**Hand-over after the customer visit: dancing toy robot with a propeller on its head**

The customer is a toy company that assembles on its own hand lines with small presses, screwdrivers and soldering irons. It wants a battery robot for children from three years up, 200,000 a year. The shells must open again for rework, and subassemblies should go together by laying parts in from one side.

The robot stands, then sinks into the splits with its arms rising. It spins round while it is down, and gets up again by itself. The propeller turns all the time. There is music, and lights in the eyes, chest, hands and propeller blades.

What they asked for:

- One dance cycle in 3 s or less on fresh cells, with at least 270° of spin in each.
- Propeller at 1,000 rpm or more, so that the lights draw rings.
- It ships standing in their existing box, 190 mm wide, 90 mm deep and 245 mm high inside.
- No more than 350 g with cells.
- Three AA cells (IEC LR6, up to 14.5 mm across and 50.5 mm long), 4.5 V. The battery door opens only with a tool, and its screw must stay in the door.
- Used indoors on hard floors and table tops, with 50 hours of running life.
- Children will grab an arm, a leg or the propeller, or stop the spin, while it runs. Nothing may break, and it must carry on when they let go.
- Toy safety to EN 71-1 and EN 62115.
- Ex-works cost of at most 5 US dollars without cells. They were firm on this, because the shelf price is already agreed.

How it moves, what it is made of and who supplies the parts are left to us.

# The design

**What one dance cycle asks**

The hard moment is getting up. At the 350 g limit each leg lifts 0.35 × 9.81 / 2 = 1.72 N. With the legs well apart, a foot touches the floor about 39 mm outside its hip, so each hip needs 1.72 × 39 = 67 mN m. The spin must fit into the time that the robot is down, and the propeller has to run throughout. A child's hand may stop any of these at any time.

**Sinking on to a turning foot**

The robot could spin on driven wheels, but that takes a drive down each moving leg. A pedestal that is pushed down could do it too, but needs a second lifting mechanism with over 20 mm of stroke. I let the legs do the lifting. A pedestal turns all the time under the pelvis, with its sole 20.5 mm above the floor. The feet stand on free heel wheels of 23 mm and roll apart. At 47° of hip swing the sole lands, and by 60° the wheels hang 9 mm clear.

The TPE sole grips the floor, and the body turns on it. It touches out to about 17 mm from the axis, which keeps the centre of mass, an estimated 4 mm behind the axis, well inside.

**One motor, up in the head**

Separate motors for dance, spin and propeller would be simpler to gear. The cost limit rules them out, so one brushed 130 motor drives everything.

Three cells fill the back of the torso. Between the bay's floor and the rear edge of the chest lens 33 mm remain, and the motor with its shaft is 38 mm long, so there it would stand in the lens and in the way of its lamp. It therefore lies fore and aft in the head, and the gears carry its power down through the neck.

**Five equal steps down to the crank**

The motor gives 0.9 mN m at 10,300 rpm. Two worm stages could reach a 400:1 reduction, but at about 40% efficiency each they leave 0.0009 × 412 × 0.16 = 0.06 N m. Spur gears at about 50% overall give 0.0009 × 412 × 0.5 = 0.185 N m.

The need is less. The crank works hardest with the hips at about 40°. The feet are then 35 mm out, and each leg's 1.72 × 35 = 60 mN m becomes 5.9 N on a 10.2 mm lever. Two legs on a crank lever of 4.8 mm ask 57 mN m. I allow 0.09 N m with sliding friction, to be tested.

Each step is 40:12 at module 0.5 on 13 mm centres, and (40/12)^5 = 412. The same moulded compound gear is used four times, which saves tools. The crank turns at 25 rpm, or 2.4 s a cycle.

The gears are acetal, and the compound ones run greased on 2 mm steel axles. The pinions are shifted +0.3 module to thicken their roots, and the wheels −0.3, so the centres stay at 13 mm.

**One yoke for four limbs**

A crank of 5 mm throw moves a yoke 10 mm up and down the front of the gearbox. Pins on the limbs run in its crossbars. Levers of 13.4 mm swing the arms 45°, and levers of 10.2 mm swing the legs 60°. Separate cranks for arms and legs would need more gears and could be assembled out of phase.

The pedestal is on the floor for 111.4° of each crank turn. From the crank wheel, 40/12 × 20/24 = 2.78, so the robot spins 111.4 × 2.78 = 310°.

**Giving way to a child's hand**

The stalled motor could put 0.0043 × 412 × 0.5 = 0.89 N m into the crank. On the crank wheel's 10 mm radius that is 89 N, far too much for a small plastic tooth. Each output therefore has its own release:

- The crank pin runs between the legs of a hairpin spring on the yoke. They close with 7 N, and let the crank go round at under 30 N if a limb is held: 30 × 5 = 0.15 N m. Getting up asks 2 × 5.9 = 11.8 N, so they give about 2 mm there and close again as the load falls.
- An acetal ratchet drives the pedestal cone and clicks over at 30 mN m, about twice the estimated need for spinning up. At the crank that is 0.03 × 2.78 = 0.083 N m, or about 0.09 with friction.
- The propeller's gear is pressed on the head of its shaft by a 3 N spring, and slips.

Limbs and cone held together ask 0.24 N m, or 24 N at the last pinion. Over a 3.6 mm face, with a form factor of about 0.33, that is 24 / (3.6 × 0.5 × 0.33) = 40 MPa. Acetal yields at about 65 MPa. The load is above the motor's rated torque, so the motor slows, but it is well below stall.

**A propeller with lamps in it**

The motor pinion also drives a 40/10 gear and a 24-tooth crown gear, 8:1 in all, for 1,290 rpm. The blades span 84 mm and carry a strip board with their lamps. Two phosphor-bronze wipers feed it. Plus goes through a 7 mm brass ring and minus through the shaft, so a single ring is enough.

**Shells that part at mid-depth**

At 200,000 a year the plastic pieces are injection moulded. Head, torso, arms and legs each split into front and back on one plane, with walls of 1.5 to 1.6 mm and drafted along the line of opening. The limbs' flat roots swing in slots on that plane, and posts in the torso are their pivots. Shells are ABS for toughness. Lenses and hands are clear blue polycarbonate, and the propeller is a clear ABS.

The steel shafts are cold headed. The two upright ones have shoulders on which their pressed parts stop.

**Cells, door and leads**

The cells lie crosswise between nickel-plated steel contacts, whose tags fold over behind the bay's floor. The door has two tabs, a latch and an M2 screw. A nylon washer on the screw's 1.4 mm neck keeps it in the door, and its steel nut is staked into the shell. A slide switch breaks the plus lead.

One board holds the melody chip, the motor's transistor and a resettable fuse that also trips on a locked motor. Leads leave its front, and a comb holds those of motor, speaker and propeller off the yoke on their way through the neck. The hands' leads hang in long loops in the flanks, so that the arm's swing is spread over their length.

**Laying it together from one side**

Both upright shafts get their pressed parts on the bench. On to a bare pedestal shaft or wheel axle these would have to come from both ends. The pedestal's gear and one wheel of each pair therefore lie in a nest first, and shaft, axle and all that follows go in from above. Motor, axles, shafts and gears then lie down into the front half of the gearbox, and the back half closes it. The gearbox is screwed into the back shells as they lie open. Limbs, yoke, board, crank and spring follow from the front. The propeller is glued on, and the fronts are closed by eight screws from behind, which leave the face clean. The same 2 × 6 tapping screw is used in 37 places.

**Check against the brief**

- Cycle of 3 s: met, 2.4 s at the motor's loaded speed.
- Spin of 270°: met by the gearing, 310°; the sole's grip is to be tested.
- Propeller at 1,000 rpm: met by the gearing, 1,290 rpm; the clutch's hold is to be tested.
- Box of 190 × 90 × 245 mm: met, 168 × 76 × 215 mm standing, or 84 mm deep if the propeller points fore and aft.
- Mass of 350 g: 317 g with cells by the model, whose boards are bare; a complete sample must be weighed.
- Cells and 4.5 V: met, 3 × 1.5 V; a cell of 14.5 × 50.5 mm has 14.8 mm of depth under the door, and 55.8 mm of length for itself and its spring. Door opened by a tool, with a captive screw: met, as the washer's 1.6 mm bore holds back the 2 mm thread.
- Music and lights: speaker and lamps for eyes, chest and hands are drawn. The propeller's lamps and the sound board's parts aren't in the model yet; their room has to be checked.
- Hard floors: to be tested.
- 50 hours: to be tested. That is 75,000 strokes; I estimate 300,000 for the hands' leads, which flex at every stroke. The motor's brushes must also last 31 million turns, and the wipers 3.9 million.
- Grabbed limbs, propeller or base: to be tested; 40 MPa against 65 in the worst tooth. Missed where a pull tips the robot over.
- EN 71-1 and EN 62115: to be tested.
- Rework: met for head, torso and limbs; missed for the propeller, which is glued. Its halves must be screwed together at the hub from above instead, and clipped at the blade tips, which would gape; room for bosses and clips has to be worked out. The gearbox opens only after the pressed-on crank and the yoke are taken off, as they cover two of its screws.
- Laying in from one side: met for the gearbox, arms, legs, wheel pairs and both upright shafts, apart from the screws and the eyes' lamps, for which the work is turned over.
- Presses, screwdrivers and soldering irons only: missed for the glue, the welded cell springs and the hot punch over the door's nut. I ask the customer whether it can add these; otherwise springs, nut, lamps and slip ring must come ready joined, and the propeller, which goes on after the crown, must be held by screws alone.
- 5 dollars: not costed. Moulded parts, bought parts and hand labour must be priced before release. The single motor, the repeated gear and the common screw serve it.

The weak spot is standing. The wheels reach only 14 mm behind the middle, and the centre of mass lies about 4 mm back, so the robot tips backward at roughly 6°. That keeps the feet narrow and the cells in the back, but 0.317 × 9.81 × 10 / 113 = 0.28 N at the shoulder lays it down, and on its back it can't carry on. The heel wheels must stand farther out, front and rear, on longer axles in deeper heels; how far has to be found by pulling at the arms, also during the spin, when 0.317 × 9.81 × (17 − 4) / (113 − 20.5) = 0.44 N tips the robot off its sole and the raised wheels must catch it. Feet as deep as the box would still give way at 0.317 × 9.81 × (45 − 4) / 113 = 1.1 N, so I ask the customer whether a child may set the robot up again after a harder pull.

**Too easily pushed over, and a propeller glued shut**

The model that follows still has the narrow stance and the glue. Both hold up its release.

design.py (build123d, millimetres) builds the pieces and their assembly, and ends with product, the parts list, where each made piece names the folder of its shop programs. Its other words: bodies: what moves as one, the first standing still; joins: how the copies of a body hold; joints: a tree, each at 0 in the pose drawn; flexible: thin and springy; loops: pins that close a linkage; couples: gears, screws, belts and cables; springs: their two ends; cables: drawn only; order: each copy with the way it comes from, and how far; show: about six seconds of the product at work; along: threaded on before the wire is fixed; bends: pressed aside as the other moves; yearly: how many are made in a year; spec: the ratings, loads, sizes and flows of such a product; drives: what moves each axis. Part 1 of 3:

FILE: design.py
import math
from functools import cache

from build123d import *


# Shells and gearbox are drawn as they lie in their moulds: x across, y the height above the floor, z to the front.
FRONT, BACK = 1, -1
LEFT, RIGHT = 1, -1  # the robot's own left lies at +x
ADD, CUT, KEEP = Mode.ADD, Mode.SUBTRACT, Mode.INTERSECT

# Mouldings
WALL, THIN_WALL, RIB = 1.6, 1.5, 1.2
DRAFT, BORE_DRAFT = 1, 0.8  # degrees
GAP, PLAY = 0.1, 0.3  # round a trapped piece; between pieces that move
RELIEF = 0.5  # height of panels and lines

# Tapping screws and their bosses
SCREW_D, SCREW_L, SCREW_HEAD, WASHER_D, WASHER_T = 2, 6, 3.8, 7, 0.6
PILOT, CLEAR, WELL = 1.6, 2.2, 4.2
BOSS, WELL_BOSS, SPIGOT, SPIGOT_H, SEAT = 4.4, 6.6, 3.6, 1, 2.5

# Head
HEAD_Y, HEAD_R, HEAD_H = 158, 38, 34.3  # centre, radius, half height
NECK_R, NECK_BORE, NECK_FLANGE, NECK_TOP = 17.3, 15.8, 18.8, 131
DECK = {FRONT: 123.8, BACK: 126.7}  # top of the torso round the neck
CHIN_W, CHIN_Y, CHIN_Z = 24.6, (124.3, 132), 27
BROW_W, BROW_Y, BROW_R = 46.6, 176.5, 8
JAW_LINE = [(-26, 129), (-21, 133.2), (-14, 135.7), (-7, 134.9), (0, 134.1), (7, 134.9), (14, 135.7), (21, 133.2), (26, 129)]
EYE = [(7.4, 160.7, 1.3), (16.5, 154.4, 12), (25.6, 153.8, 4.5), (29.6, 167, 1.7)]  # corners: x, y, radius
EYE_T, EYE_LAP, EYE_BAND, EYE_TAB = 1.3, 1.2, (28, 157, 164), 9.4
EYE_SCREWS = [((x * s, y), seat) for x, y, seat in ((13, 170.5, 25.4), (23.5, 148.3, 19.6)) for s in (1, -1)]  # above and below each eye
EAR_R, EAR_FLANGE, EAR_FLANGE_T, EAR_COLLAR = 14.3, 15.6, 1.3, 15.5
EAR_X, EAR_FACE, EAR_RIM, EAR_TIP = 30.5, 35.3, 37.6, 40  # back of the flange, side of the head, edge and crest of the cap
CROWN_W, CROWN_FRONT_W, CROWN_R, CROWN_RISE = 28.4, 22, 24.3, 1.5
CROWN_LAP, CROWN_TONGUE, CROWN_FOOT = 1.4, 16, 180.2
HEAD_SCREWS = [(x * s, y) for x, y in ((22, 177), (23, 140)) for s in (1, -1)]
SPEAKER_D, SPEAKER_H, SPEAKER_RIM, SPEAKER_RIM_T, SPEAKER_SEAT = 28, 5, 2, 1.1, 27.4
SPEAKER_GASKET, SPEAKER_TRAY, SPEAKER_FLOOR, SPEAKER_CUP, SPEAKER_VENT = 0.6, 2.6, 22, 13.5, 2.2
SPEAKER_TAGS = (SPEAKER_CUP / 10, -(SPEAKER_FLOOR + SPEAKER_CUP) / 4)
SPEAKER_SCREWS = [(s * 16.5, HEAD_Y) for s in (1, -1)]
GRILLE, GRILLE_HOLE = ((0, 1), (5, 5), (10, 10)), 1.8  # radius and count of each ring

# Torso: radius and height of its outline, and its depth as a part of that radius
EGG = [(6, 39.8), (15.8, 43), (23.5, 48.8), (30.5, 56.3), (35.4, 64), (38.6, 71), (41.3, 80.5), (42.4, 92.5), (41.8, 104), (40, 113), (37.6, 119.8), (34, 124), (27, 126.4)]
EGG_APEX = 128.8
EGG_DEPTH = {FRONT: 0.84, BACK: 0.74}
SHOULDER, SHOULDER_POD, HIP, HIP_POD = (37.5, 113), 10.8, (24.5, 57), 14.5
ARM_ROOT, ARM_ROOT_T, LEG_ROOT, LEG_ROOT_T = 9, 4, 13, 5.5  # radius and half thickness of the limbs' flat roots
ARM_ROOT_AT = (-0.4, -0.9)  # off the pivot, to pass under the top of the shoulder
ARM_SLOT, LEG_SLOT = (-78, 61), (-119, 37)  # degrees; the slots' ends stop a forced limb just past its swing
PIVOTS = [(x * s, y) for x, y in (SHOULDER, HIP) for s in (1, -1)]
PIVOT_BORE = {FRONT: BOSS + PLAY, BACK: WELL_BOSS + PLAY}
THROAT_W, THROAT_Y, THROAT_Z, PLINTH_Z = 41, 120.8, 21, 25  # the hollow under the chin
COLLAR = [(20.5, 129), (21, 121), (19.3, 113), (11.2, 103.3), (12.2, 102.5), (21.5, 112.6), (25.6, 121), (26.9, 129)]
BREASTPLATE_Y = 115.2
BADGE = [(-8.6, 105.2, 1.5), (8.6, 105.2, 1.5), (0, 115, 3.5)]
DIMPLES, DIMPLE_D = [(33.6, 93.9), (18.2, 74.4)], 4.6
RIVETS, RIVET_D, PLINTH_DIMPLE, PLINTH_DIMPLE_D = [(3, 118), (12, 113), (12, 108.5)], 1.2, (0, 122.3), 1.8
LENS_Y, LENS_D, BEZEL_D, BEZEL_Z, LENS_RISE, LENS_FOOT = 89, 30, 34.6, 35.4, 2.6, 24.5
LENS_RING, LENS_SPOKES, LENS_BAR, LENS_BAR_Y, LENS_RIB = 8.5, 4, 8.5, -11.5, 1  # ribs that show through the lens
LENS_TAB_L, LENS_TAB_W = 20.5, 8
LENS_SCREWS = [(0, LENS_Y + s * LENS_TAB_L) for s in (1, -1)]
BUCKLE_W, BUCKLE_Y = 12.2, 64.8

# Battery bay for three IEC LR6 (AA) cells
CELL_D, CELL_L, CELL_NUB, CELL_PITCH, BAY_Y, BAY_FLOOR = 14.3, 50.3, 1.2, 15.5, 92.5, 11.3
CELL_Z = BAY_FLOOR + GAP + CELL_D / 2
BAY_H, BAY_LIP, BAY_L = 3 * CELL_PITCH - 0.5, 26.9, 57.6
PACK_W, PACK_H, PACK_Z, PACK_FOOT_W, PACK_FOOT_Y = 63.4, 53, 27.7, 38, 53.5
DOOR_W, DOOR_H, DOOR_TABS, DOOR_TAB_W, DOOR_TAB_L, DOOR_SCREW, DOOR_LUG_W = 59.6, 49, (-12, 12), 6, 1.5, (14.6, 64), 6.6
DOOR_GAP, DOOR_SEAT = 0.25, 1.7 - PACK_Z  # the screw's head lies flush
DOOR_BOSS = DOOR_SEAT + THIN_WALL
DOOR_SCREW_L, DOOR_THREAD_L, DOOR_NECK = 8, 3, 1.4
RETAINER_D, RETAINER_BORE, RETAINER_T = 4, 1.6, 0.3  # this washer is forced over the M2 thread on to the neck, and keeps the screw in the door
NUT_AF, NUT_H, NUT_BOSS, NUT_Z = 4, 1.6, 7, DOOR_SEAT + 5.5  # ISO 4032 M2; the thread leaves the nut before it meets the washer
NUT_RIM, NUT_LIP, NUT_LIP_BORE = 1.1, 0.8, 2.4  # the boss's rim above the nut as moulded, and the lip that a hot punch makes of it
DOOR_PANEL, DOOR_FIELD, DOOR_RELIEF = (48, 40, 15), (25, 13), 0.3  # sunk: width at top and foot, and height; width and height
LATCH_X, LATCH_W, LATCH_T, LATCH_SPAN, LATCH_DEPTH, LATCH_LEAN, LATCH_CATCH = -14.3, 4.4, 1, 4.9, 9, 0.7, 0.9
LATCH_Y = BAY_Y - DOOR_H / 2 - 0.4  # its root; the catch lies a span lower
CONTACT_T, CONTACT_W, CONTACT_H, TAG_W, TAG_L, PIP_D, PIP_H = 0.4, 12, 14.4, 3.2, 5.6, 1.8, 1
TAG_BEND_R = 0.4  # each contact's tags pass the bay's floor, and are folded over behind it
CELL_SPRING_D, CELL_SPRING_WIRE, CELL_SPRING_L = 5.5, 0.55, BAY_L - 2 * CONTACT_T - PIP_H - CELL_L
SWITCH_Y, SWITCH_SIZE, SWITCH_LEVER, SWITCH_TRAVEL, SWITCH_PITCH = 60, (12.7, 6.9, 8), (4, 3, 4), 4, 4.7
SWITCH_SINK = 1.4
SWITCH_Z = WALL + SWITCH_SINK - PACK_Z + SWITCH_SIZE[2]
SWITCH_SCREWS = [(s * 9, SWITCH_Y) for s in (1, -1)]

# Arm, from its pivot. Corners: x, y, radius, and how far the edge to the next corner has drawn in at the crest.
# Sizes that end in _T are half thicknesses of arm, hand and leg
ARM_SWING = 45
UPPER_ARM, UPPER_ARM_T = [(4.9, -12.2, 2, 3), (16.4, -24, 3, 1.5), (26.3, -10.2, 3, 4), (20, 0.6, 14, 4), (12.9, 8.6, 1.6, 2)], 8.5
FOREARM, FOREARM_T = [(15.8, -24.6, 2.5, 3.5), (21.5, -32.6, 12, 3.5), (28.6, -37.6, 2.5, 1.2), (40.4, -28.7, 2.5, 4), (36.8, -16.5, 18, 4), (29.6, -4.6, 2.4, 2)], 9.5
ARM_PANELS = {UPPER_ARM_T: [(10.3, -11.5, 1), (16.3, -18, 1), (20.8, -10.8, 1), (15.2, -3, 1)], FOREARM_T: [(23, -25.5, 1), (29.4, -32.5, 1), (34.3, -28.6, 1), (30, -15.5, 1)]}
ARM_SCREWS = [(15.6, -9), (27.5, -20)]
WRIST, WRIST_ANGLE, WRIST_W, WRIST_T, WRIST_L, WRIST_FLANGE = (34.5, -33.15), 37, 8.4, 4.2, 2.2, 1.4
ARM_WIRE_ANGLE, WIRE_NOTCH, WIRE_D = 205, 2.6, 0.8
SLEEVE_D, SLEEVE_WALL, SLEEVE_L, SLEEVE_SEAT, SLEEVE_R = 2.8, 0.55, 4, 2.5, 8.3  # on the hand's leads, squeezed in its seat

# Hand, from the middle of the wrist
PALM, PALM_T = [(-5.6, -0.2, 0.8, 1.5), (-6, -8, 2, 1.5), (-1.5, -13.6, 2, 1.5), (5.6, -13.8, 1.2, 2.5), (6.6, -6.5, 10, 2.5), (5.4, -0.2, 0.8, 0.4)], 6
KNUCKLE, FINGER_T = [(0.2, -10, 0.8, 0.5), (-3, -13.4, 0.8, 0.5), (-0.2, -17.9, 0.8, 0.5), (2.7, -17.6, 1, 0.8), (4.6, -12, 0.8, 0.5)], 5.2
FINGERS = [(-0.6, -13.4, 0.8, 0.6), (-10, -17.2, 1.2, 0.8), (-9, -21.8, 1.5, 0.9), (1.6, -17.6, 1.2, 0.5)]
THUMB, THUMB_T = [(-4.6, -0.8, 0.8, 0.7), (-8.6, -4.6, 2, 0.7), (-11.6, -10.6, 1.4, 0.7), (-8.6, -12.4, 1.4, 0.7), (-4, -6.6, 0.8, 0.4)], 3.4
HAND_CORE, HAND_CORE_L = 6, 10.5

# Leg, from its pivot
LEG_SWING = 60  # lowers the body on to its pedestal
THIGH, THIGH_T = [(-7.8, -14.8, 1, 7), (-4.7, -26, 1.2, 0.6), (17.3, -19.5, 1.2, 7), (17.4, -9.5, 3, 3), (11.5, -5.5, 1, 0.6)], 13
KNEE, KNEE_T = [(-4.3, -20.2, 0.6, 6.5), (-2.5, -34.2, 0.6, 0.4), (18, -27.6, 0.6, 6.5), (15.4, -14.3, 0.6, 0.4)], 11.8
SHIN, SHIN_T, SHIN_FLARE = [(-3.9, -29.3, 1.2, 7), (-3, -46, 1, 0.6), (14, -53, 1, 0.6), (31, -37.2, 1.2, 8), (19.6, -22, 1.2, 0.6)], 17, 0.15
FOOT, FOOT_T = [(10, -56, 1, 0.8), (44.3, -53.7, 1.5, 6), (42.6, -41.6, 7, 6), (28, -35.8, 2, 0.6), (10, -38, 1, 0.6)], 15.5
ANKLE, ANKLE_R, ANKLE_Z, ANKLE_BUTTON = (16.2, -40.9), 8.5, 19, 4
WHEEL_R, WHEEL_Z, WHEEL_W, WHEEL_RIBS = 11.5, 9.6, 4.4, 48
HEEL, HEEL_R, HEEL_Z = (7.8, WHEEL_R - HIP[1]), 10.9, 17.6
WHEEL_WELL_R, WHEEL_WELL_Z, DRUM_KEY, DRUM_KEY_ANGLE = WHEEL_R + 0.6, WHEEL_Z + WHEEL_W + 0.4, 3, 60
LEG_SCREWS, THIGH_WAY, THIGH_WEB_R = [(-1.2, -20.3), (12.4, -16), (32.5, -47.5)], ((4.3, -11), 12), 17.6

# Pedestal
CONE_TOP, CONE_TOP_R, CONE_R, CONE_RIM, CONE_FOOT, SOLE_Y = 38.3, 7.4, 18, 24, 22, 20.5
NOSE_D, NOSE_Y = 7, CONE_TOP + 2 * GAP
PEDESTAL_D, THRUST_D, THRUST_T = 4, 6.4, 1.2  # the shaft, and its collar, which carries the robot between cone and nose
SOLE_GRIP, SOLE_BARB = 0.25, 0.2  # a side
RATCHET_Y, RATCHET_T, RATCHET_W, RATCHET_HUB, RATCHET_L = 24.6, 0.9, 3.2, 5.5, 5.7
RATCHET_RING, RATCHET_TEETH, RATCHET_NOTCH, RATCHET_RIDGE, RATCHET_RAMP = (12.3, 13.9), 24, 0.5, 0.8, 35  # the ridge is the taller, so the leaves press

# Propeller, from its seam
PROP_Y, PROP_SPAN, BLADE_W, BLADE_T, PROP_WALL = 200.5, 84, 11.5, 2.1, 1.1
HUB_R, HUB_H, BOWL_H, FAIRING_R = 11.4, 14, 4.8, 27
STEM_D = 7.5
STEM_L, STEM_GUIDE_L, RING_D, RING_WALL, RING_L = 12.5, 3, 7, 0.3, 3
RING_FLANGE, STUB_D, STUB_L, STUB_FLAT = 1, 4.8, 3.8, 1.9  # of the ring's hub, on whose stub the stem is glued
RING_Y = PROP_Y - STEM_L - RING_FLANGE - RING_L
TAIL = [(-6, -15, 2.5, 1), (6, -15, 2.5, 1), (6, -5, 0.5, 1), (-6, -5, 0.5, 1)]  # straight-sided under the tailplane
SNOUT_L, SNOUT_ROOM = 17, 12.5  # its thick tip balances the tailplane
SNOUT = [(-6.5, 4, 0.5, 1), (6.5, 4, 0.5, 1), (7, SNOUT_L, 6, 2), (-7, SNOUT_L, 6, 1)]
TAILPLANE, TAILPLANE_Y, TAILPLANE_Z = (14.6, 7, 4.4), -13.6, 6
TAIL_CORE = (-4.6, 4.6, -13.7, -11.3)  # hollow in the tailplane
BLADE_STUDS = (-35.5, 28.5, 35.5)
PROP_PEGS, PROP_PEG_D = [(0, s * 7) for s in (1, -1)], 2.2
PROP_WIRE, PROP_WIRE_WAY = (2.9, 0), 1.1

# Gear train
MODULE, PRESSURE_ANGLE, BACKLASH = 0.5, 20, 0.07
PINION, WHEEL, SMALL_PINION, IDLER, CROWN = 12, 40, 10, 20, 24  # teeth
SHIFT = {PINION: 0.3, WHEEL: -0.3}  # in modules; it thickens the pinions' roots
FACE, LAYER, PINION_L, SMALL_PINION_L, STAGES = 2, 2.5, 4.1, 2.9, 4
AXLE_D, SHAFT_D, AXLE_BOSS = 2, 2.5, 4.4
RUN_FIT, END_FLOAT = 0.12, 0.15  # greased; in a bore, and at each end of a gear
PRESS_FIT, KNURL_FIT = 0.06, 0.03  # interference on the motor's smooth shaft, and under a knurl that adds 0.1
STAGE_STEP = MODULE * (PINION + WHEEL) / 2
MOTOR_Y = 146
GEAR_Y = [MOTOR_Y - STAGE_STEP * (k + 1) for k in range(STAGES)]
GEAR_Z = [-6.8 + LAYER * k for k in range(STAGES + 1)]  # back of each wheel, the crank wheel last
CRANK_Y = GEAR_Y[-1] - STAGE_STEP
IDLER_Y, TOP_GEAR_Y, TOP_GEAR_Z = CRANK_Y - STAGE_STEP, MOTOR_Y + STAGE_STEP, -9.6
CROWN_RING, CROWN_ROOT, CROWN_TIP, CROWN_T = (5.9, 7), 0.65, 0.4, 1.5
CROWN_TOOTH = ((0.55, 0.23), (0.66, 0.12))  # half width at root and tip, at the inner and outer end
SPIN_CROWN_Y, PROP_CROWN_Y = IDLER_Y - MODULE * IDLER / 2 - CROWN_ROOT, TOP_GEAR_Y + MODULE * SMALL_PINION / 2 + CROWN_ROOT
SPIN_HUB_L, SPIN_SHAFT_Y, PROP_SHAFT_TOP = 5.5, RATCHET_Y, PROP_Y + 1.5
CLUTCH_SPRING_D, CLUTCH_WIRE, CLUTCH_L, CLUTCH_SHAFT_D, COLLAR_D, COLLAR_L, SHAFT_HEAD = 5.8, 0.45, 3.8, 3, 8.4, 2.6, (5, 1.2)
CLUTCH_COLLAR_Y = PROP_CROWN_Y + CROWN_T + CLUTCH_L
CRANK_RATIO = (WHEEL / PINION) ** (STAGES + 1)  # 412 : 1

# Motor 130
MOTOR_D, MOTOR_FLATS, MOTOR_L, MOTOR_CAP_L, MOTOR_SHAFT_L = 20.1, 15.1, 25, 5, 10
MOTOR_BOSS, MOTOR_REAR_BOSS, MOTOR_BLOCK = (6.15, 1.7), (10, 2.3), (8.5, 1.4)
MOTOR_PINION_Z, MOTOR_PINION_L = -10, 6.4
CRADLE_X, CRADLE_Y, CRADLE_H = 8.2, 4.8, 2.5  # four ribs that centre the can at the pinion's end

# Gearbox
BOX_X, BOX_Z, BOX_TOP, BOX_WAIST, BOX_FOOT_X, BOX_FOOT, BULGE_Z = 12.7, 8.8, RING_Y - 0.5, (73, 66), 9.2, 47.5, 11.9
JOURNAL_L, CROWN_RELIEF = 2.2, 0.5  # of the upright shafts' bearings; in the wall beside the propeller's crown gear
BOX_FLOOR = BOX_Z - THIN_WALL
SHORT_AXLE, LONG_AXLE, CRANK_SHAFT_L, WHEEL_AXLE_L, AXLE_Z = 16, 20, 23, 32, -8.6
AXLES = [*((y, AXLE_Z, SHORT_AXLE) for y in GEAR_Y[:-1]), (GEAR_Y[-1], -6.9, SHORT_AXLE), (IDLER_Y, AXLE_Z, LONG_AXLE), (TOP_GEAR_Y, -12.4, LONG_AXLE)]  # height, back end, length
CRANK_SHAFT_Z, CRANK_WHEEL_T, CRANK_HUB, IDLER_Z = -7.6, 3.6, 4.4, (-7, 2.9, 6.8)
IDLER_BODY, IDLER_RELIEF = 7.5, (3.6, 6)  # counterbore: across, deep
LUG_X, LUG_T, LUG_D = 15.4, 2, 5.4
BOX_LUGS = [(s * LUG_X, y) for y in (174, 88) for s in (1, -1)]
BOX_FOOT_SCREWS = [(s * 5.7, 51) for s in (1, -1)]
HEAD_MOUNTS, TORSO_MOUNTS = ([(s * LUG_X, y) for s in (1, -1)] for y in (135, 77))
LEAD_LUGS, LEAD_SLIT = [(s * 19.5, 98) for s in (1, -1)], 1.1
COMB_Y, COMB_W, COMB_Z, COMB_NOTCH, COMB_WAYS = 125.5, 15.4, 13.6, (2.6, 1.5), (-4.8, 0, 4.8)  # holds the leads off the yoke; the neck shuts them in
GUIDE_D, GUIDE_Y, SOCKET_Z, LED_Z, LED_D, LED_FLANGE, LED_LEADS = 8, 104.5, 18, 17, 5, 5.8, 4
EYE_LEDS, EYE_LED_Z, CHEST_LED_Y = [(s * 20, 159) for s in (1, -1)], 2.5, 97  # a lamp behind the middle of each eye

# Crank and yoke
THROW, CRANK_PIN, CRANK_D, CRANK_WEB, CRANK_HUB_L = 5, 4, 12, 5.4, 4.2
STROKE, OVERRUN = 2 * THROW, 0.8
YOKE_Z, YOKE_T, YOKE_W, YOKE_RIB_H, PIN_D, PIN_FOOT = BOX_Z + 0.2, 2, 29.2, 4.2, 4, 6.4
YOKE_PAD, YOKE_RIM, PIN_CORE = 1, 2.1, 3  # the crossbars' ends are thicker behind; the pins' feet are cored
PIN_SLOT, YOKE_BEVEL = PIN_D + PLAY + GAP / 2, (1.5, 1)
PIN_SHOULDER = YOKE_Z - YOKE_PAD - 0.4
YOKE_FACE = YOKE_Z + YOKE_T
ARM_LEVER_ANGLE, LEG_LEVER_ANGLE = 10, 42  # above the level, with the yoke at the top
ARM_LEVER = STROKE / (math.sin(math.radians(ARM_LEVER_ANGLE)) + math.sin(math.radians(ARM_SWING - ARM_LEVER_ANGLE)))
LEG_LEVER = STROKE / (math.sin(math.radians(LEG_LEVER_ANGLE)) + math.sin(math.radians(LEG_SWING - LEG_LEVER_ANGLE)))
HAIRPIN_D, HAIRPIN_X, HAIRPIN_Y, HAIRPIN_Z, HAIRPIN_STOP_X = 1.6, 17, CRANK_Y + THROW, 15.9, -11.5
COIL_R, COIL_TURNS, COIL_PITCH, COIL_LEAD, HAIRPIN_PRELOAD = 5.8, 2.5, 1.7, 28, 11  # lead of each leg toward the pin, and preload, in degrees
HAIRPIN_L, HAIRPIN_BEND_R, HAIRPIN_TIP, HAIRPIN_SPREAD = 30, 3.2, (3, 25), CRANK_PIN / 2 + GAP + HAIRPIN_D / 2
COIL_ANGLE = 360 * COIL_TURNS + 2 * COIL_LEAD
COIL_RISE = COIL_PITCH * COIL_ANGLE / 360
HAIRPIN_TOP = HAIRPIN_Z + COIL_RISE + HAIRPIN_D
HAIRPIN_SCREW, HAIRPIN_SEAT = (HAIRPIN_X + 2.6, HAIRPIN_Y), HAIRPIN_TOP - 0.2  # its washer laps the coil

# Boards
KEEPER_D, KEEPER_L = 10.6, 2.2
SOUND_BOARD, SOUND_BOARD_T, SOUND_BOARD_HOLE = (34, 18), 1.2, 4.5  # the hole's height above the lower edge
SOUND_BOARD_Z = YOKE_FACE + PLAY + KEEPER_L
PAD_PITCH = 2.2
PADS = {"right eye": (-11, 11.6, 180), "left eye": (15, 10.4, 270), "motor": (-4, 11.6, 0), "speaker": (4, 11.6, 0), "propeller": (11, 11.6, 180), "right hand": (-15, 2, 90), "left hand": (15, 2, 90),
        "supply": (9.5, -2.6, 180), "chest": (-9.5, -2.6, 180)}  # middle of each pair of wire holes from the screw, and the way from plus to minus
WIPER_FEED = [(7.8, 5.4), (7.8, 2.4)]  # plus, minus
WIPER_BOARD, WIPER_BOARD_T, WIPER_BOARD_Y, WIPER_BOARD_Z = (19, 14.6), 1, 180.8, 11.5
WIPER_SCREWS = [(s * 6.8, 176.8) for s in (1, -1)]
WIPER_T, WIPER_W, WIPER_ROOT, WIPER_TAG, WIPER_TAG_PITCH = 0.2, 2, (1.4, 3.6), (0.6, 2), 2.4
WIPER_KNEE, WIPER_L, WIPER_TIP, WIPER_BEND_R = 2.4, 10.2, 3, 0.8  # straight lengths: root, blade and lead-in
WIPER_LEAN, WIPER_FLARE, WIPER_PRELOAD, WIPER_SET = 8, 40, 6, 0.2  # degrees, and mm; the track bends the blade back 1.1 mm in all, with 0.35 N
WIPER_TRACKS = [(RING_D, RING_Y + RING_L / 2), (SHAFT_D, 176.8)]  # diameter and height: the ring, and the shaft between its bearings
LAMP_BOARD, LAMP_BOARD_T = (76, 7.2), 0.8


def polar(radius, degrees):
    return radius * math.cos(math.radians(degrees)), radius * math.sin(math.radians(degrees))


def level(z):
    return Plane.XY.offset(z)


def peg(at, d, z0, z1, draft=0.0):
    """A round post or hole along z. It is d across at z0 and widens toward z1 by the draft."""
    plane, length = Plane((*at, z0), x_dir=(0.6, 0.8, 0), z_dir=(0, 0, z1 - z0)), abs(z1 - z0)
    if draft:
        return Solid.make_cone(d / 2, d / 2 + length * math.tan(math.radians(draft)), length, plane)
    return Solid.make_cylinder(d / 2, length, plane)


def upright(d, y0, y1):
    """A round bar or bore on the robot's vertical axis."""
    return Solid.make_cylinder(d / 2, y1 - y0, Plane((0, y0, 0), x_dir=(1, 0, 0), z_dir=(0, 1, 0)))


def outline(corners, inset=0.0, drawn=0.0, z=lambda y: 0.0):
    """A closed line through rounded corners (x, y, radius, crest), anticlockwise. Each edge moves in by inset and by its crest times drawn."""
    points = [Vector(c[0], c[1]) for c in corners]
    ways = [(b - a).normalized() for a, b in zip(points, points[1:] + points[:1])]
    moves = [inset + drawn * (c[3] if drawn else 0) for c in corners]
    points = [p + (ways[k] * moves[k - 1] - ways[k - 1] * moves[k]) / ways[k - 1].cross(ways[k]).Z for k, p in enumerate(points)]
    arcs = []
    for k, p in enumerate(points):
        half = math.radians(ways[k - 1].get_angle(ways[k])) / 2
        room = min((p - points[k - 1]).length, (p - points[(k + 1) % len(points)]).length)
        reach = min(max(corners[k][2] - inset, 0.5) * math.tan(half), 0.45 * room)
        middle = p + (ways[k] - ways[k - 1]).normalized() * reach * math.tan(half / 2)
        arcs.append([Vector(q.X, q.Y, z(q.Y)) for q in (p - ways[k - 1] * reach, middle, p + ways[k] * reach)])
    return Wire([e for a, b in zip(arcs, arcs[1:] + arcs[:1]) for e in (Edge.make_three_point_arc(*a), Edge.make_line(a[2], b[0]))])


def box_corners(x0, x1, y0, y1, radius=0.5):
    return [(x0, y0, radius), (x1, y0, radius), (x1, y1, radius), (x0, y1, radius)]


def prism(corners, z0, z1, draft=0.0, inset=0.0):
    """Rounded corners extruded from z0 to z1, narrowing toward z1 by the draft."""
    with BuildPart() as part:
        with BuildSketch(level(z0)):
            add(Face(outline(corners, inset)))
        extrude(amount=abs(z1 - z0), dir=(0, 0, math.copysign(1, z1 - z0)), taper=draft)
    return part.part


def block(x0, x1, y0, y1, z0, z1, draft=0.0):
    """A rib or pocket with square corners from z0 to z1, narrowing toward z1 by the draft."""
    length, lean = abs(z1 - z0), abs(z1 - z0) * math.tan(math.radians(draft))
    way = math.copysign(1, z1 - z0)
    plane = Plane((x0, y1 if way > 0 else y0, z0), x_dir=(1, 0, 0), z_dir=(0, -way, 0))
    return Solid.make_wedge(x1 - x0, length, y1 - y0, lean, lean, x1 - x0 - lean, y1 - y0 - lean, plane)


def cushion(corners, height, side, wall=0.0, flare=0.0):
    """Half of a sculpted limb: its outline at the seam, curving in to a flat crest. With wall: the room inside. Flare thins it toward the top."""
    foot = min(c[1] for c in corners) + 8
    corners = [(*c[:3], max(c[3] - wall * 0.6, 0.2)) for c in corners]
    sections = []
    for degrees in (0, 16, 32, 48, 64, 80):
        rise = math.sin(math.radians(degrees)) / math.sin(math.radians(80))
        lean = rise * height * math.tan(math.radians(DRAFT))
        sections.append(outline(corners, wall + lean, 1 - math.cos(math.radians(degrees)), lambda y: side * rise * (height - wall - flare * (y - foot))))
    return Solid.make_loft(sections)


def flipped(corners):
    """The same corners on the other side of the robot."""
    return [(-c[0], *c[1:]) for c in reversed(corners)]


def bosses(spots, side, reach, heads=BACK):
    """Screw bosses from the seam to the wall: wide ones round the wells on the side of the heads, slim ones on the other."""
    return [peg(at, WELL_BOSS if side == heads else BOSS, 0, side * reach, BORE_DRAFT) for at in spots]


def pilot(at, z0, z1):
    return peg(at, PILOT, z0, z1, -BORE_DRAFT)


def screw_seats(spots, side, depths, heads=BACK):
    """In the part being built: socket, seat and well on the side of the screws' heads; spigot and pilot hole on the other."""
    if side == heads:
        add([peg(at, SPIGOT + 2 * GAP, 0, side * SPIGOT_H) for at in spots], mode=CUT)
        add([peg(at, WELL, side * SEAT, side * 45, BORE_DRAFT) for at in spots], mode=CUT)
        add([peg(at, CLEAR, 0, side * (SEAT + 1)) for at in spots], mode=CUT)
    else:
        add([peg(at, SPIGOT, 0, heads * SPIGOT_H, -12) for at in spots])  # tapered to lead in
        add([pilot(at, heads * SPIGOT_H, side * depth) for at, depth in zip(spots, depths)], mode=CUT)


def half_space(side):
    return block(-120, 120, -120, 240, 0, side * 60)


def turned(points, axis=Axis.Z, plane=Plane.XZ):
    """A profile of straight lines (radius, height) revolved about an axis."""
    with BuildPart() as part:
        with BuildSketch(plane):
            Polygon(*points, align=None)
        revolve(axis=axis)
    return part.part


# ---------------------------------------------------------------- head


@cache
def skull(grown=0.0, seam=-90):
    """The head's ball, larger all round by grown."""
    with BuildPart() as ball:
        with BuildSketch(Plane.XY.rotated((0, seam, 0))):
            with Locations((0, HEAD_Y)):
                Ellipse(HEAD_R + grown, HEAD_H + grown)
            split(bisect_by=Plane.YZ)
        revolve(axis=Axis.Y)
    return ball.part


def skull_z(at, grown=0.0):
    """How far the head's ball stands from the seam at a point of the face."""
    return math.sqrt((HEAD_R + grown) ** 2 * (1 - ((at[1] - HEAD_Y) / (HEAD_H + grown)) ** 2) - at[0] ** 2)


def crown_plan(grown=0.0):
    """The crown's outline seen from above, as an upright prism."""
    wide, narrow = CROWN_W / 2 + grown, CROWN_FRONT_W / 2 + grown
    with BuildPart() as plan:
        with BuildSketch(Plane.XZ.offset(-CROWN_FOOT)) as sketch:
            Polygon((wide, 0), (narrow, CROWN_R + 2), (-narrow, CROWN_R + 2), (-wide, 0), (-narrow, -CROWN_R - 2), (narrow, -CROWN_R - 2), align=None)
            Circle(CROWN_R + grown, mode=KEEP)
            fillet([v for v in sketch.vertices() if abs(v.Y) > 5 and abs(v.X) > 5], 2 + grown)
        extrude(amount=-20, taper=DRAFT)
    return plan.part


def eye_windows(grown=0.0):
    return [prism(corners, 14, 39, BORE_DRAFT, -grown - 0.2) for corners in (EYE, flipped(EYE))]


def ear_bar(radius, x0, x1):
    return [Solid.make_cylinder(radius, x1 - x0, Plane((s * x0, HEAD_Y, 0), x_dir=(0, 1, 0), z_dir=(s, 0, 0))) for s in (1, -1)]


def grille():
    return [(x, HEAD_Y + y) for radius, count in GRILLE for x, y in (polar(radius, 90 + 360 * k / count) for k in range(count))]


def head_shell(side):
    seam = 90 * side
    flange_top = DECK[side] - WALL - 2 * PLAY
    with BuildPart() as room:
        add(skull(-WALL, seam))
        seat = EAR_X + EAR_FLANGE_T + GAP + PLAY
        add(block(-seat, seat, 100, 220, -side, side * 45, DRAFT), mode=KEEP)
        add(upright(2 * NECK_BORE, 115, NECK_TOP + 4))
        add(bosses(HEAD_SCREWS, side, 35), mode=CUT)
        for s in (1, -1):
            ribs = sorted((s * (EAR_X - GAP - RIB - 0.3), s * (EAR_X - GAP + 0.15)))
            add([block(*ribs, *sorted((HEAD_Y + up * (EAR_R - 1.3), HEAD_Y + up * 25)), side * 18, 0, BORE_DRAFT) for up in (1, -1)], mode=CUT)  # behind the ear's flange
            add(block(s * 6 - 0.8, s * 6 + 0.8, CROWN_FOOT - 4, CROWN_FOOT, side * 32, side * 20, BORE_DRAFT), mode=CUT)  # shelf for the crown
        if side == FRONT:
            add(block(-CHIN_W / 2 + WALL, CHIN_W / 2 - WALL, CHIN_Y[0] + WALL, CHIN_Y[1] - WALL, 0, CHIN_Z - WALL, DRAFT))
            add([peg(at, BOSS, seat, 40, BORE_DRAFT) for at, seat in EYE_SCREWS], mode=CUT)
        else:
            with BuildPart(mode=CUT):  # ring in which the speaker lies
                add(peg((0, HEAD_Y), SPEAKER_D + 2 * GAP + 2 * RIB, -SPEAKER_SEAT + SPEAKER_RIM_T, -40, DRAFT))
                add([peg(at, BOSS, -SPEAKER_SEAT + SPEAKER_RIM_T, -40, BORE_DRAFT) for at in SPEAKER_SCREWS])
                add(peg((0, HEAD_Y), SPEAKER_D + 2 * GAP, -SPEAKER_SEAT, -20), mode=CUT)
                add(peg((0, HEAD_Y), SPEAKER_D - 1.2 * SPEAKER_RIM, -SPEAKER_SEAT, -41, -DRAFT), mode=CUT)
            add([peg(at, BOSS, -LUG_T, -35, BORE_DRAFT) for at in HEAD_MOUNTS], mode=CUT)
    with BuildPart() as shell:
        add(skull(0, seam))
        if side == FRONT:
            with BuildPart():  # raised brow and jaw
                add(prism(box_corners(-BROW_W / 2, BROW_W / 2, BROW_Y, 210, BROW_R), -1, 42))
                with BuildSketch(level(-1)):
                    with BuildLine():
                        Spline(*JAW_LINE)
                        Polyline(JAW_LINE[-1], (JAW_LINE[-1][0], 120), (JAW_LINE[0][0], 120), JAW_LINE[0])
                    make_face()
                extrude(amount=43)
                add(skull(RELIEF, seam), mode=KEEP)
            add(prism(box_corners(-CHIN_W / 2, CHIN_W / 2, *CHIN_Y, 1.8), 8, CHIN_Z, DRAFT))
        add(ear_bar(EAR_COLLAR, EAR_X, EAR_TIP))
        add(turned([(0, flange_top - WALL), (NECK_FLANGE, flange_top - WALL + 0.5), (NECK_FLANGE, flange_top + 0.2), (NECK_R, flange_top + 0.3), (NECK_R, NECK_TOP),
                    (0, NECK_TOP)], Axis.Y, Plane.XY))
        add(block(-EAR_FACE, EAR_FACE, 100, 220, 0, side * 45, DRAFT), mode=KEEP)
        add(room.part, mode=CUT)
        add(ear_bar(EAR_R + GAP, EAR_X + 0.5, EAR_TIP), mode=CUT)
        add(crown_plan(GAP), mode=CUT)
        screw_seats(HEAD_SCREWS, side, [8] * 4)
        if side == FRONT:
            add(eye_windows(GAP), mode=CUT)
            add([pilot(at, seat, seat + 5.2) for at, seat in EYE_SCREWS], mode=CUT)
        else:
            add([peg(at, GRILLE_HOLE, -33, -40) for at in grille()], mode=CUT)
            add([pilot(at, -SPEAKER_SEAT + SPEAKER_RIM_T, -skull_z(at) + 1.2) for at in SPEAKER_SCREWS], mode=CUT)
            add([pilot(at, -LUG_T, -9) for at in HEAD_MOUNTS], mode=CUT)
    return shell.part


def make_head_front():
    return head_shell(FRONT)


def make_head_back():
    return head_shell(BACK)


def make_crown_insert():
    with BuildPart() as crown:
        add(skull(CROWN_RISE, 0))
        add(crown_plan(), mode=KEEP)
        with BuildPart():  # tongues under the head's wall, in front and behind
            add(skull(-WALL - GAP, 0))
            add(crown_plan(CROWN_LAP), mode=KEEP)
            add(block(-CROWN_TONGUE / 2, CROWN_TONGUE / 2, HEAD_Y, PROP_Y, -HEAD_R, HEAD_R), mode=KEEP)
        add(skull(-WALL - GAP - THIN_WALL, 0), mode=CUT)
        with BuildPart(mode=CUT):  # cored out from below
            add(skull(CROWN_RISE - WALL, 0))
            add(crown_plan(-WALL), mode=KEEP)
        add(upright(STEM_D + 2 * PLAY, CROWN_FOOT, PROP_Y), mode=CUT)
    return crown.part


def make_ear_cap():
    rim, tip = EAR_RIM - EAR_X, EAR_TIP - EAR_X
    with BuildPart() as ear:
        with BuildSketch(Plane.XZ) as section:
            with BuildLine():
                Polyline((EAR_R - 0.15, rim), (EAR_R, EAR_FLANGE_T), (EAR_FLANGE, EAR_FLANGE_T), (EAR_FLANGE, 0), (EAR_R - THIN_WALL, 0), (EAR_R - THIN_WALL - 0.15, rim - 1))
                TangentArc((0, tip - THIN_WALL), (EAR_R - THIN_WALL - 0.15, rim - 1), tangent=(1, 0))
                Line((0, tip - THIN_WALL), (0, tip))
                TangentArc((0, tip), (EAR_R - 0.15, rim), tangent=(1, 0))
            make_face()
            fillet(section.vertices().sort_by_distance((EAR_R, rim, 0))[0], 0.8)
        revolve(axis=Axis.Z)
    return ear.part


def make_eye_lens():
    """Both eyes on one band. Two screws hold each against the inside of the face."""
    with BuildPart() as lens:
        add(eye_windows(EYE_LAP))
        add(prism(box_corners(-EYE_BAND[0] / 2, EYE_BAND[0] / 2, *EYE_BAND[1:], 2), 30, 39, DRAFT))
        with BuildSketch(level(14)):
            for (x, y), _ in EYE_SCREWS:
                SlotCenterPoint((x, y + math.copysign(3, HEAD_Y - y)), (x, y), EYE_TAB + 0.8)
        extrude(amount=25, taper=BORE_DRAFT)
        add(skull(-WALL - GAP, 90), mode=KEEP)
        with BuildPart():
            add(eye_windows())
            add(skull(0.3, 90), mode=KEEP)
        add(skull(-WALL - GAP - EYE_T, 90), mode=CUT)
        with BuildPart(mode=CUT):
            add(eye_windows(-EYE_T))
            add(skull(0.3 - EYE_T, 90), mode=KEEP)
        with BuildPart():  # cups over the bosses
            add([peg(at, BOSS + 0.3 + 2 * EYE_T, seat - THIN_WALL, 39, DRAFT) for at, seat in EYE_SCREWS])
            add(skull(-WALL - GAP - EYE_T / 2, 90), mode=KEEP)
        add([peg(at, BOSS + 0.3, seat, 40, DRAFT) for at, seat in EYE_SCREWS], mode=CUT)
        add([peg(at, CLEAR, 10, 40) for at, _ in EYE_SCREWS], mode=CUT)
    return lens.part


# ---------------------------------------------------------------- torso


@cache
def egg(side, grown=0.0):
    """The torso's body as deep as it is on that side, larger all round by grown."""
    ends = [Vector(1, 0.12), Vector(-1, 0.12)]
    line = Edge.make_spline([Vector(*p) for p in EGG], tangents=ends, scale=False)
    points = [line.position_at(k / 18) + Vector((t := line.tangent_at(k / 18)).Y, -t.X) * grown for k in range(19)]
    with BuildPart() as body:
        with BuildSketch(Plane.XY.rotated((0, 90 * side, 0))):
            with BuildLine():
                Spline(*points, tangents=ends, tangent_scalars=(1, 1))
                Polyline(points[-1], (0, EGG_APEX + grown), (0, points[0].Y - 0.1), points[0])
            make_face()
        revolve(axis=Axis.Y)
    widest = max(r for r, _ in EGG)
    depth = (EGG_DEPTH[side] * widest + grown) / (widest + grown)
    return body.part.solid().transform_geometry(Matrix([[1, 0, 0, 0], [0, 1, 0, 0], [0, 0, depth, 0]]))


def pods(side, grown=0.0):
    """The balls at the shoulders, and the pelvis with a ball at each hip."""
    with BuildPart() as balls:
        with BuildSketch(Plane((0, HIP[1], 0)).rotated((-90 * side, 0, 0))):
            SlotCenterToCenter(2 * HIP[0], 2 * (HIP_POD + grown))
            split(bisect_by=Plane.ZX)
        revolve(axis=Axis((0, HIP[1], 0), (1, 0, 0)))
        with Locations(*PIVOTS[:2]):
            Sphere(SHOULDER_POD + grown, rotation=(90, -90 * side, 0))
    return balls.part


def limb_slots(side):
    """Slots along the seam in which the roots of arms and legs swing."""
    with BuildPart() as slots:
        for (x, y), drop, root, half, reach, (start, end) in ((SHOULDER, 1, ARM_ROOT + 0.9, ARM_ROOT_T, 13.6, ARM_SLOT), (HIP, 0, LEG_ROOT + 0.6, LEG_ROOT_T, 17.5, LEG_SLOT)):
            with BuildSketch(Plane((x, y, -side))):
                with Locations((0, -drop)):
                    Circle(root)
                Polygon((0, 0), *[polar(reach, start + (end - start) * k / 6) for k in range(7)], align=None)
            extrude(amount=half + PLAY + 1, dir=(0, 0, side), taper=DRAFT)
        mirror(about=Plane.YZ)
    return slots.part


def throat(grown=0.0):
    """The hollow in the top of the chest, in which the chin lies."""
    with BuildPart() as hollow:
        add(block(-THROAT_W / 2 - grown - 0.4, THROAT_W / 2 + grown + 0.4, DECK[FRONT] - grown - 0.6, 140, 45, -2, BORE_DRAFT))
        for s in (1, -1):
            add(block(*sorted((s * (CHIN_W / 2 + 0.3 - grown), s * (THROAT_W / 2 + grown + 0.2))), THROAT_Y - grown - 0.2, 135, 44, THROAT_Z - grown, BORE_DRAFT))
        add(block(-CHIN_W / 2 - 2, CHIN_W / 2 + 2, THROAT_Y - grown, 134, 43, PLINTH_Z - grown, BORE_DRAFT))
    return hollow.part


def hollow_torso(side):
    with BuildPart() as room:
        add(egg(side, -WALL))
        add(pods(side, -WALL))
        add(bosses(PIVOTS, side, 30), mode=CUT)
    return room.part


def finish_torso(side):
    """In the shell being built: limb slots round their posts, holes for neck and pedestal, and the screws."""
    with BuildPart() as slots:
        add(limb_slots(side))
        add(bosses(PIVOTS, side, 30), mode=CUT)
    add(slots.part, mode=CUT)
    add([upright(2 * (NECK_R + GAP), 119, 135), upright(NOSE_D + 2 * GAP, 35, 45)], mode=CUT)
    screw_seats(PIVOTS, side, [8, 8, 12, 12])


def lens_bore():
    return peg((0, LENS_Y), LENS_D + 2 * GAP, BEZEL_Z + 1, 26, DRAFT)


def make_torso_front():
    with BuildPart() as room:
        add(hollow_torso(FRONT))
        add(throat(WALL), mode=CUT)
        add([peg(at, BOSS, LENS_FOOT, 40, BORE_DRAFT) for at in LENS_SCREWS], mode=CUT)
        add(peg((0, LENS_Y), BEZEL_D - 1, BEZEL_Z - 5, 40, DRAFT), mode=CUT)
    with BuildPart() as shell:
        add(egg(FRONT))
        with BuildPart():  # raised collar and badge
            with BuildSketch(level(-1)):
                with BuildLine():
                    Spline(*COLLAR[:4])
                    Line(*COLLAR[3:5])
                    Spline(*COLLAR[4:])
                    Line(COLLAR[-1], COLLAR[0])
                make_face()
                mirror(about=Plane.YZ)
                add(Face(outline(BADGE)))
            extrude(amount=42)
            add(egg(FRONT, 1.4 * RELIEF), mode=KEEP)
        with BuildPart(mode=CUT):  # sunk dimples, buckle, rivets and breastplate line
            with BuildSketch(level(10)):
                with Locations(*[(s * x, y) for x, y in DIMPLES for s in (1, -1)]):
                    Circle(DIMPLE_D / 2)
                add(Face(outline(box_corners(-BUCKLE_W / 2, BUCKLE_W / 2, BUCKLE_Y, LENS_Y - 12))))
                with Locations(*[(s * x, y) for x, y in RIVETS for s in (1, -1)]):
                    Circle(RIVET_D / 2)
                with Locations((0, BREASTPLATE_Y)):
                    SlotOverall(35, 1)
            extrude(amount=32)
            add(egg(FRONT, -RELIEF), mode=CUT)
        add(peg((0, LENS_Y), BEZEL_D, BEZEL_Z, 25, 8))
        add(peg((0, LENS_Y), BEZEL_D, BEZEL_Z, 40), mode=CUT)
        add(pods(FRONT))
        add(throat(), mode=CUT)
        add(peg(PLINTH_DIMPLE, PLINTH_DIMPLE_D, PLINTH_Z - RELIEF, PLINTH_Z + 0.2), mode=CUT)
        add(half_space(FRONT), mode=KEEP)
        add(room.part, mode=CUT)
        add(lens_bore(), mode=CUT)
        add([pilot(at, LENS_FOOT, LENS_FOOT + 5.3) for at in LENS_SCREWS], mode=CUT)
        finish_torso(FRONT)
    return shell.part


def make_chest_lens():
    radius, foot = LENS_D / 2, LENS_FOOT - THIN_WALL
    with BuildPart() as lens:
        with BuildSketch(Plane.XZ):
            with BuildLine():
                Polyline((radius, BEZEL_Z), (radius + 0.15, foot), (radius + 0.15 - THIN_WALL, foot), (radius - THIN_WALL, BEZEL_Z - 1))
                TangentArc((0, BEZEL_Z + LENS_RISE - THIN_WALL), (radius - THIN_WALL, BEZEL_Z - 1), tangent=(1, 0))
                Line((0, BEZEL_Z + LENS_RISE - THIN_WALL), (0, BEZEL_Z + LENS_RISE))
                TangentArc((0, BEZEL_Z + LENS_RISE), (radius, BEZEL_Z), tangent=(1, 0))
            make_face()
        revolve(axis=Axis.Z)
        with BuildPart():  # ring, spokes and bar inside the dome
            with BuildSketch(level(BEZEL_Z - 1.4)):
                Circle(LENS_RING + LENS_RIB / 2)
                with PolarLocations(0, LENS_SPOKES // 2, 180 / LENS_SPOKES, 180):
                    Rectangle(LENS_D, LENS_RIB)
                Circle(LENS_RING - LENS_RIB / 2, mode=CUT)
                with Locations((0, LENS_BAR_Y)):
                    SlotOverall(LENS_BAR, 1.4 * LENS_RIB)
            extrude(amount=LENS_RISE + 1)
            add(turned([(0, foot), (radius - 1, foot), (radius - 1, BEZEL_Z - 0.4), (0, BEZEL_Z + LENS_RISE - 0.6)]), mode=KEEP)
        with BuildSketch(level(foot)):  # two tabs
            SlotCenterToCenter(2 * LENS_TAB_L, LENS_TAB_W, rotation=90)
            Circle(radius - 0.5, mode=CUT)
            with GridLocations(0, 2 * LENS_TAB_L, 1, 2):
                Circle(CLEAR / 2, mode=CUT)
        extrude(amount=THIN_WALL)
    return lens.part


def cell_y(k):
    return BAY_Y + (1 - k) * CELL_PITCH


def battery_bay():
    """The bay with its dividers, the slots of the contacts and the door's recess."""
    low, high, ledge = BAY_Y - BAY_H / 2, BAY_Y + BAY_H / 2, WALL - PACK_Z
    with BuildPart() as bay:
        add(block(-BAY_LIP, BAY_LIP, low - 0.15, high + 0.15, ledge, -BAY_FLOOR, BORE_DRAFT))
        add([block(-30, 30, y - 0.7, y + 0.7, -BAY_FLOOR + 1, -BAY_FLOOR - 5, BORE_DRAFT) for y in (BAY_Y + CELL_PITCH / 2, BAY_Y - CELL_PITCH / 2)], mode=CUT)
        for s, pair, single in ((1, (1, 2), 0), (-1, (0, 1), 2)):
            slot = sorted((s * (BAY_L / 2 - CONTACT_T - 0.25), s * (BAY_L / 2 + 0.21)))
            for top, bottom in (pair, (single, single)):
                add(block(*sorted((s * (BAY_LIP - 1), s * BAY_L / 2)), cell_y(bottom) - 4.8, cell_y(top) + 4.8, ledge, -BAY_FLOOR, BORE_DRAFT))
                add(block(*slot, cell_y(bottom) - CONTACT_W / 2 - PLAY, cell_y(top) + CONTACT_W / 2 + PLAY, ledge, -BAY_FLOOR, BORE_DRAFT))
        add(prism(box_corners(-DOOR_W / 2, DOOR_W / 2, BAY_Y - DOOR_H / 2, BAY_Y + DOOR_H / 2, 1.5), ledge, -PACK_Z - 2, inset=-DOOR_GAP))
        add(prism(door_lug(), ledge, -PACK_Z - 2, inset=-DOOR_GAP))
        add([peg(DOOR_SCREW, DOOR_LUG_W + GAP, DOOR_BOSS, ledge - 0.5, BORE_DRAFT), peg(DOOR_SCREW, RETAINER_D + 4 * GAP, DOOR_BOSS + RETAINER_T + GAP, DOOR_BOSS - GAP)])
    return bay.part


def door_lug():
    x, y = DOOR_SCREW
    return box_corners(x - DOOR_LUG_W / 2, x + DOOR_LUG_W / 2, y - DOOR_LUG_W / 2, BAY_Y - DOOR_H / 2 + 4, 2)


def tab_pockets():
    top = BAY_Y + DOOR_H / 2
    return [block(x - DOOR_TAB_W / 2 - PLAY, x + DOOR_TAB_W / 2 + PLAY, top - 3, top + DOOR_TAB_L + 0.4, WALL - PACK_Z - GAP, WALL - PACK_Z + 2.4) for x in DOOR_TABS]


TAG_SPOTS = [(s, cell_y(k)) for s in (LEFT, RIGHT) for k in range(3)]


def tag_slots():
    return [block(*sorted((s * (BAY_L / 2 - 0.9), s * (BAY_L / 2 + 0.1))), y - TAG_W / 2 - PLAY, y + TAG_W / 2 + PLAY, -BAY_FLOOR - 0.5, -8) for s, y in TAG_SPOTS]


def latch_opening():
    """The door's latch catches behind its lower edge."""
    half = LATCH_W / 2 + PLAY
    return block(LATCH_X - half, LATCH_X + half, LATCH_Y - LATCH_SPAN - PLAY, LATCH_Y + 0.25, -PACK_Z, 3.4 - PACK_Z, BORE_DRAFT)


def hexagon(across, z0, z1, at=(0, 0)):
    with BuildPart() as part:
        with BuildSketch(level(z0)):
            with Locations(at):
                RegularPolygon(across / 2, 6, major_radius=False)
        extrude(amount=z1 - z0)
    return part.part


def switch_slot():
    """The lever's slot, in a recess that keeps it from standing out far."""
    long, wide = (SWITCH_LEVER[0] + SWITCH_TRAVEL + 1) / 2, (SWITCH_LEVER[1] + 1) / 2
    return [block(-long, long, SWITCH_Y - wide, SWITCH_Y + wide, SWITCH_Z - SWITCH_SIZE[2] + 0.5, -PACK_Z),
            prism(box_corners(-long - 1.5, long + 1.5, SWITCH_Y - wide - 1.2, SWITCH_Y + wide + 1.2, 1), -PACK_Z - 1, SWITCH_SINK - PACK_Z, DRAFT)]

def torso_back_blank():
    """As moulded, with the nut's pocket open."""
    ledge, (length, width, depth) = WALL - PACK_Z, SWITCH_SIZE
    pack = box_corners(-PACK_W / 2, PACK_W / 2, BAY_Y - PACK_H / 2, BAY_Y + PACK_H / 2 + 1, 3.5)
    pack_foot = box_corners(-PACK_FOOT_W / 2, PACK_FOOT_W / 2, PACK_FOOT_Y, BAY_Y, 4)
    with BuildPart() as room:
        add(hollow_torso(BACK))
        add(prism(pack_foot, -10, ledge, 2, WALL - 0.6))
        add([block(-60, 60, 30, 140, ledge, -50), block(-60, 60, BAY_Y - DOOR_H / 2 - 1.4, 140, ledge + 1.3, -50)], mode=CUT)
        add(prism(box_corners(-BAY_L / 2, BAY_L / 2, BAY_Y - BAY_H / 2, BAY_Y + BAY_H / 2), -PACK_Z, THIN_WALL - BAY_FLOOR, BORE_DRAFT, -WALL), mode=CUT)
        add([peg(at, BOSS, -LUG_T, -BAY_FLOOR, BORE_DRAFT) for at in TORSO_MOUNTS], mode=CUT)
        add([peg(DOOR_SCREW, NUT_BOSS, NUT_Z + NUT_H + NUT_RIM, -PACK_Z, BORE_DRAFT), peg(DOOR_SCREW, DOOR_LUG_W + 2.4, DOOR_BOSS + 1.3, -PACK_Z, BORE_DRAFT)], mode=CUT)
        add(block(DOOR_SCREW[0] - 4.6, 19.2, DOOR_SCREW[1] - 4.6, 70, -PACK_Z, ledge + 1.3), mode=CUT)  # floor under the door's lug
        with BuildPart(mode=CUT):  # pocket of the switch
            add(block(-length / 2 - 1.4, length / 2 + 1.4, PACK_FOOT_Y, SWITCH_Y + width / 2 + 1.4, -PACK_Z, SWITCH_Z - depth + 1.6))
            add([peg(at, BOSS, SWITCH_Z, -PACK_Z, BORE_DRAFT) for at in SWITCH_SCREWS])
            add(block(-length / 2 - GAP, length / 2 + GAP, SWITCH_Y - width / 2 - GAP, SWITCH_Y + width / 2 + GAP, SWITCH_Z - depth, 0), mode=CUT)
    with BuildPart() as shell:
        add(egg(BACK))
        add(pods(BACK))
        add(prism(pack, -8, -PACK_Z - 0.5, 2, -0.7))
        add(prism(pack_foot, -8, -PACK_Z - 0.5, 2, -0.7))
        add(block(-120, 120, 0, 200, 0, -PACK_Z), mode=KEEP)
        add(room.part, mode=CUT)
        add(battery_bay(), mode=CUT)
        add([*tab_pockets(), *tag_slots(), *switch_slot(), latch_opening()], mode=CUT)
        add([pilot(at, -LUG_T, -8) for at in TORSO_MOUNTS] + [pilot(at, SWITCH_Z, SWITCH_Z - SCREW_L - 1.5) for at in SWITCH_SCREWS], mode=CUT)
        add([peg(DOOR_SCREW, CLEAR + GAP, NUT_Z, DOOR_BOSS, BORE_DRAFT), hexagon(NUT_AF - PRESS_FIT, NUT_Z, NUT_Z + NUT_H + NUT_RIM, DOOR_SCREW)], mode=CUT)
        finish_torso(BACK)
    return shell.part


def make_torso_back():
    """The boss's rim is heat staked over the nut, so that the door's screw can't push it out."""
    nut_top = NUT_Z + NUT_H
    with BuildPart() as shell:
        add(torso_back_blank())
        add(peg(DOOR_SCREW, NUT_BOSS - 1, nut_top, nut_top + NUT_LIP))
        add([peg(DOOR_SCREW, NUT_BOSS + GAP, nut_top + NUT_LIP, nut_top + NUT_RIM), peg(DOOR_SCREW, NUT_LIP_BORE, nut_top, nut_top + NUT_LIP)], mode=CUT)
    return shell.part


def latch_section(points, width):
    """Points (down from the latch's root, in from the door's face), extruded across the latch."""
    with BuildPart() as part:
        with BuildSketch(Plane.YZ.offset(LATCH_X)):
            Polygon(*[(LATCH_Y - down, depth - PACK_Z) for down, depth in points], align=None)
        extrude(amount=width / 2, both=True)
    return part.part


LATCH_GAP = [(LATCH_T, 0), (LATCH_SPAN - LATCH_T, 0), (LATCH_SPAN - LATCH_T - LATCH_LEAN, LATCH_DEPTH - LATCH_T), (LATCH_T + LATCH_LEAN / 2, LATCH_DEPTH - LATCH_T)]
LATCH_LIP = WALL + GAP  # depth of the catch's face


def door_latch():
    """A U spring, whose free leg a fingernail presses toward the door."""
    span, depth, lean = LATCH_SPAN, LATCH_DEPTH, LATCH_LEAN
    outside = [(-1, 0), (span, 0), (span, LATCH_LIP), (span + LATCH_CATCH, LATCH_LIP), (span + LATCH_CATCH, LATCH_LIP + 0.4), (span - lean / 2, LATCH_LIP + 2.6),
               (span - lean, depth - 0.6), (span - lean - 0.6, depth), (lean / 2 + 0.6, depth), (lean / 2, depth - 0.6), (0, WALL), (-1, WALL)]
    with BuildPart() as latch:
        add(latch_section(outside, 2 * LATCH_W))
        add(latch_section(LATCH_GAP, 2 * LATCH_W), mode=CUT)
        add(block(LATCH_X - LATCH_W / 2, LATCH_X + LATCH_W / 2, LATCH_Y - 2 * span, LATCH_Y + span, -PACK_Z, depth - PACK_Z, BORE_DRAFT), mode=KEEP)
    return latch.part


def make_battery_door():
    inner, top = WALL - PACK_Z, BAY_Y + DOOR_H / 2
    with BuildPart() as door:
        with BuildSketch(level(-PACK_Z)):
            with Locations((0, BAY_Y)):
                RectangleRounded(DOOR_W, DOOR_H, 1.5)
            add(Face(outline(door_lug())))
        extrude(amount=WALL)
        add(peg(DOOR_SCREW, DOOR_LUG_W - 0.3, inner, DOOR_BOSS))
        add([peg(DOOR_SCREW, WELL, DOOR_SEAT, -PACK_Z), peg(DOOR_SCREW, CLEAR, DOOR_SEAT, DOOR_BOSS)], mode=CUT)
        add(door_latch())
        add([block(x - DOOR_TAB_W / 2, x + DOOR_TAB_W / 2, top - 2.6, top + DOOR_TAB_L, inner, inner + RIB) for x in DOOR_TABS])
        with BuildSketch(level(-PACK_Z)):  # grip grooves
            with Locations((0, BAY_Y - DOOR_H / 2 + 6)), GridLocations(0, 2.5, 1, 3):
                SlotOverall(16, 1.2)
        extrude(amount=0.4, mode=CUT)
        wide, narrow, high = DOOR_PANEL
        with BuildSketch(level(-PACK_Z)):  # sunk panel, and the field for the maker's label
            add(Face(outline([(-narrow / 2, top - high, 1), (narrow / 2, top - high, 1), (wide / 2, top - 1.5, 0.5), (-wide / 2, top - 1.5, 0.5)])))
            with Locations((0, BAY_Y)):
                RectangleRounded(*DOOR_FIELD, 0.8)
        extrude(amount=DOOR_RELIEF, mode=CUT)
    return door.part


# Contacts in the flat: x along the bay's end, y from its floor up. Each cell has a pip, with a tag below it
BRIDGE_CELLS, END_CELLS = (-CELL_PITCH / 2, CELL_PITCH / 2), (0,)
PIP_Y = CELL_Z - BAY_FLOOR
TAG_NECK = THIN_WALL - TAG_BEND_R + 0.02  # down to the fold
TAG_LEG = TAG_L - TAG_NECK - math.pi / 2 * (TAG_BEND_R + CONTACT_T / 2)


def contact_flat(cells, tag=TAG_L):
    left, right, half = cells[0] - CONTACT_W / 2, cells[-1] + CONTACT_W / 2, TAG_W / 2
    tags = [corner for x in cells for corner in ((x - half, 0, 0.3), (x - half, -tag, 0.5), (x + half, -tag, 0.5), (x + half, 0, 0.3))]
    return [(left, 0, 1), *tags, (right, 0, 1), (right, CONTACT_H, 1), (left, CONTACT_H, 1)]


def contact_blank(cells):
    """As stamped, with straight tags. Each pip meets a cell's plus pole, or centres its spring."""
    with BuildPart() as plate:
        add(prism(contact_flat(cells), 0, CONTACT_T))
        for foot, mode in ((CONTACT_T, ADD), (0, CUT)):
            add([peg((x, PIP_Y), PIP_D + 2 * PIP_H, foot, foot + PIP_H, -45) for x in cells], mode=mode)
    return plate.part


def contact_plate(cells):
    """As fitted, with its tags folded over behind the bay's floor."""
    fold = Axis((0, -TAG_NECK, CONTACT_T + TAG_BEND_R), (-1, 0, 0))
    with BuildPart() as plate:
        add(contact_blank(cells))
        split(bisect_by=Plane.XZ.offset(TAG_NECK), keep=Keep.BOTTOM)
        revolve(plate.faces().filter_by(Plane.XZ).group_by(Axis.Y)[0], fold, 90)
        extrude(plate.faces().filter_by(Plane.XY).filter_by_position(Axis.Y, -TAG_L, -TAG_NECK).group_by(Axis.Z)[-1], TAG_LEG)
    return plate.part


def make_bridge_contact():
    return contact_plate(BRIDGE_CELLS)
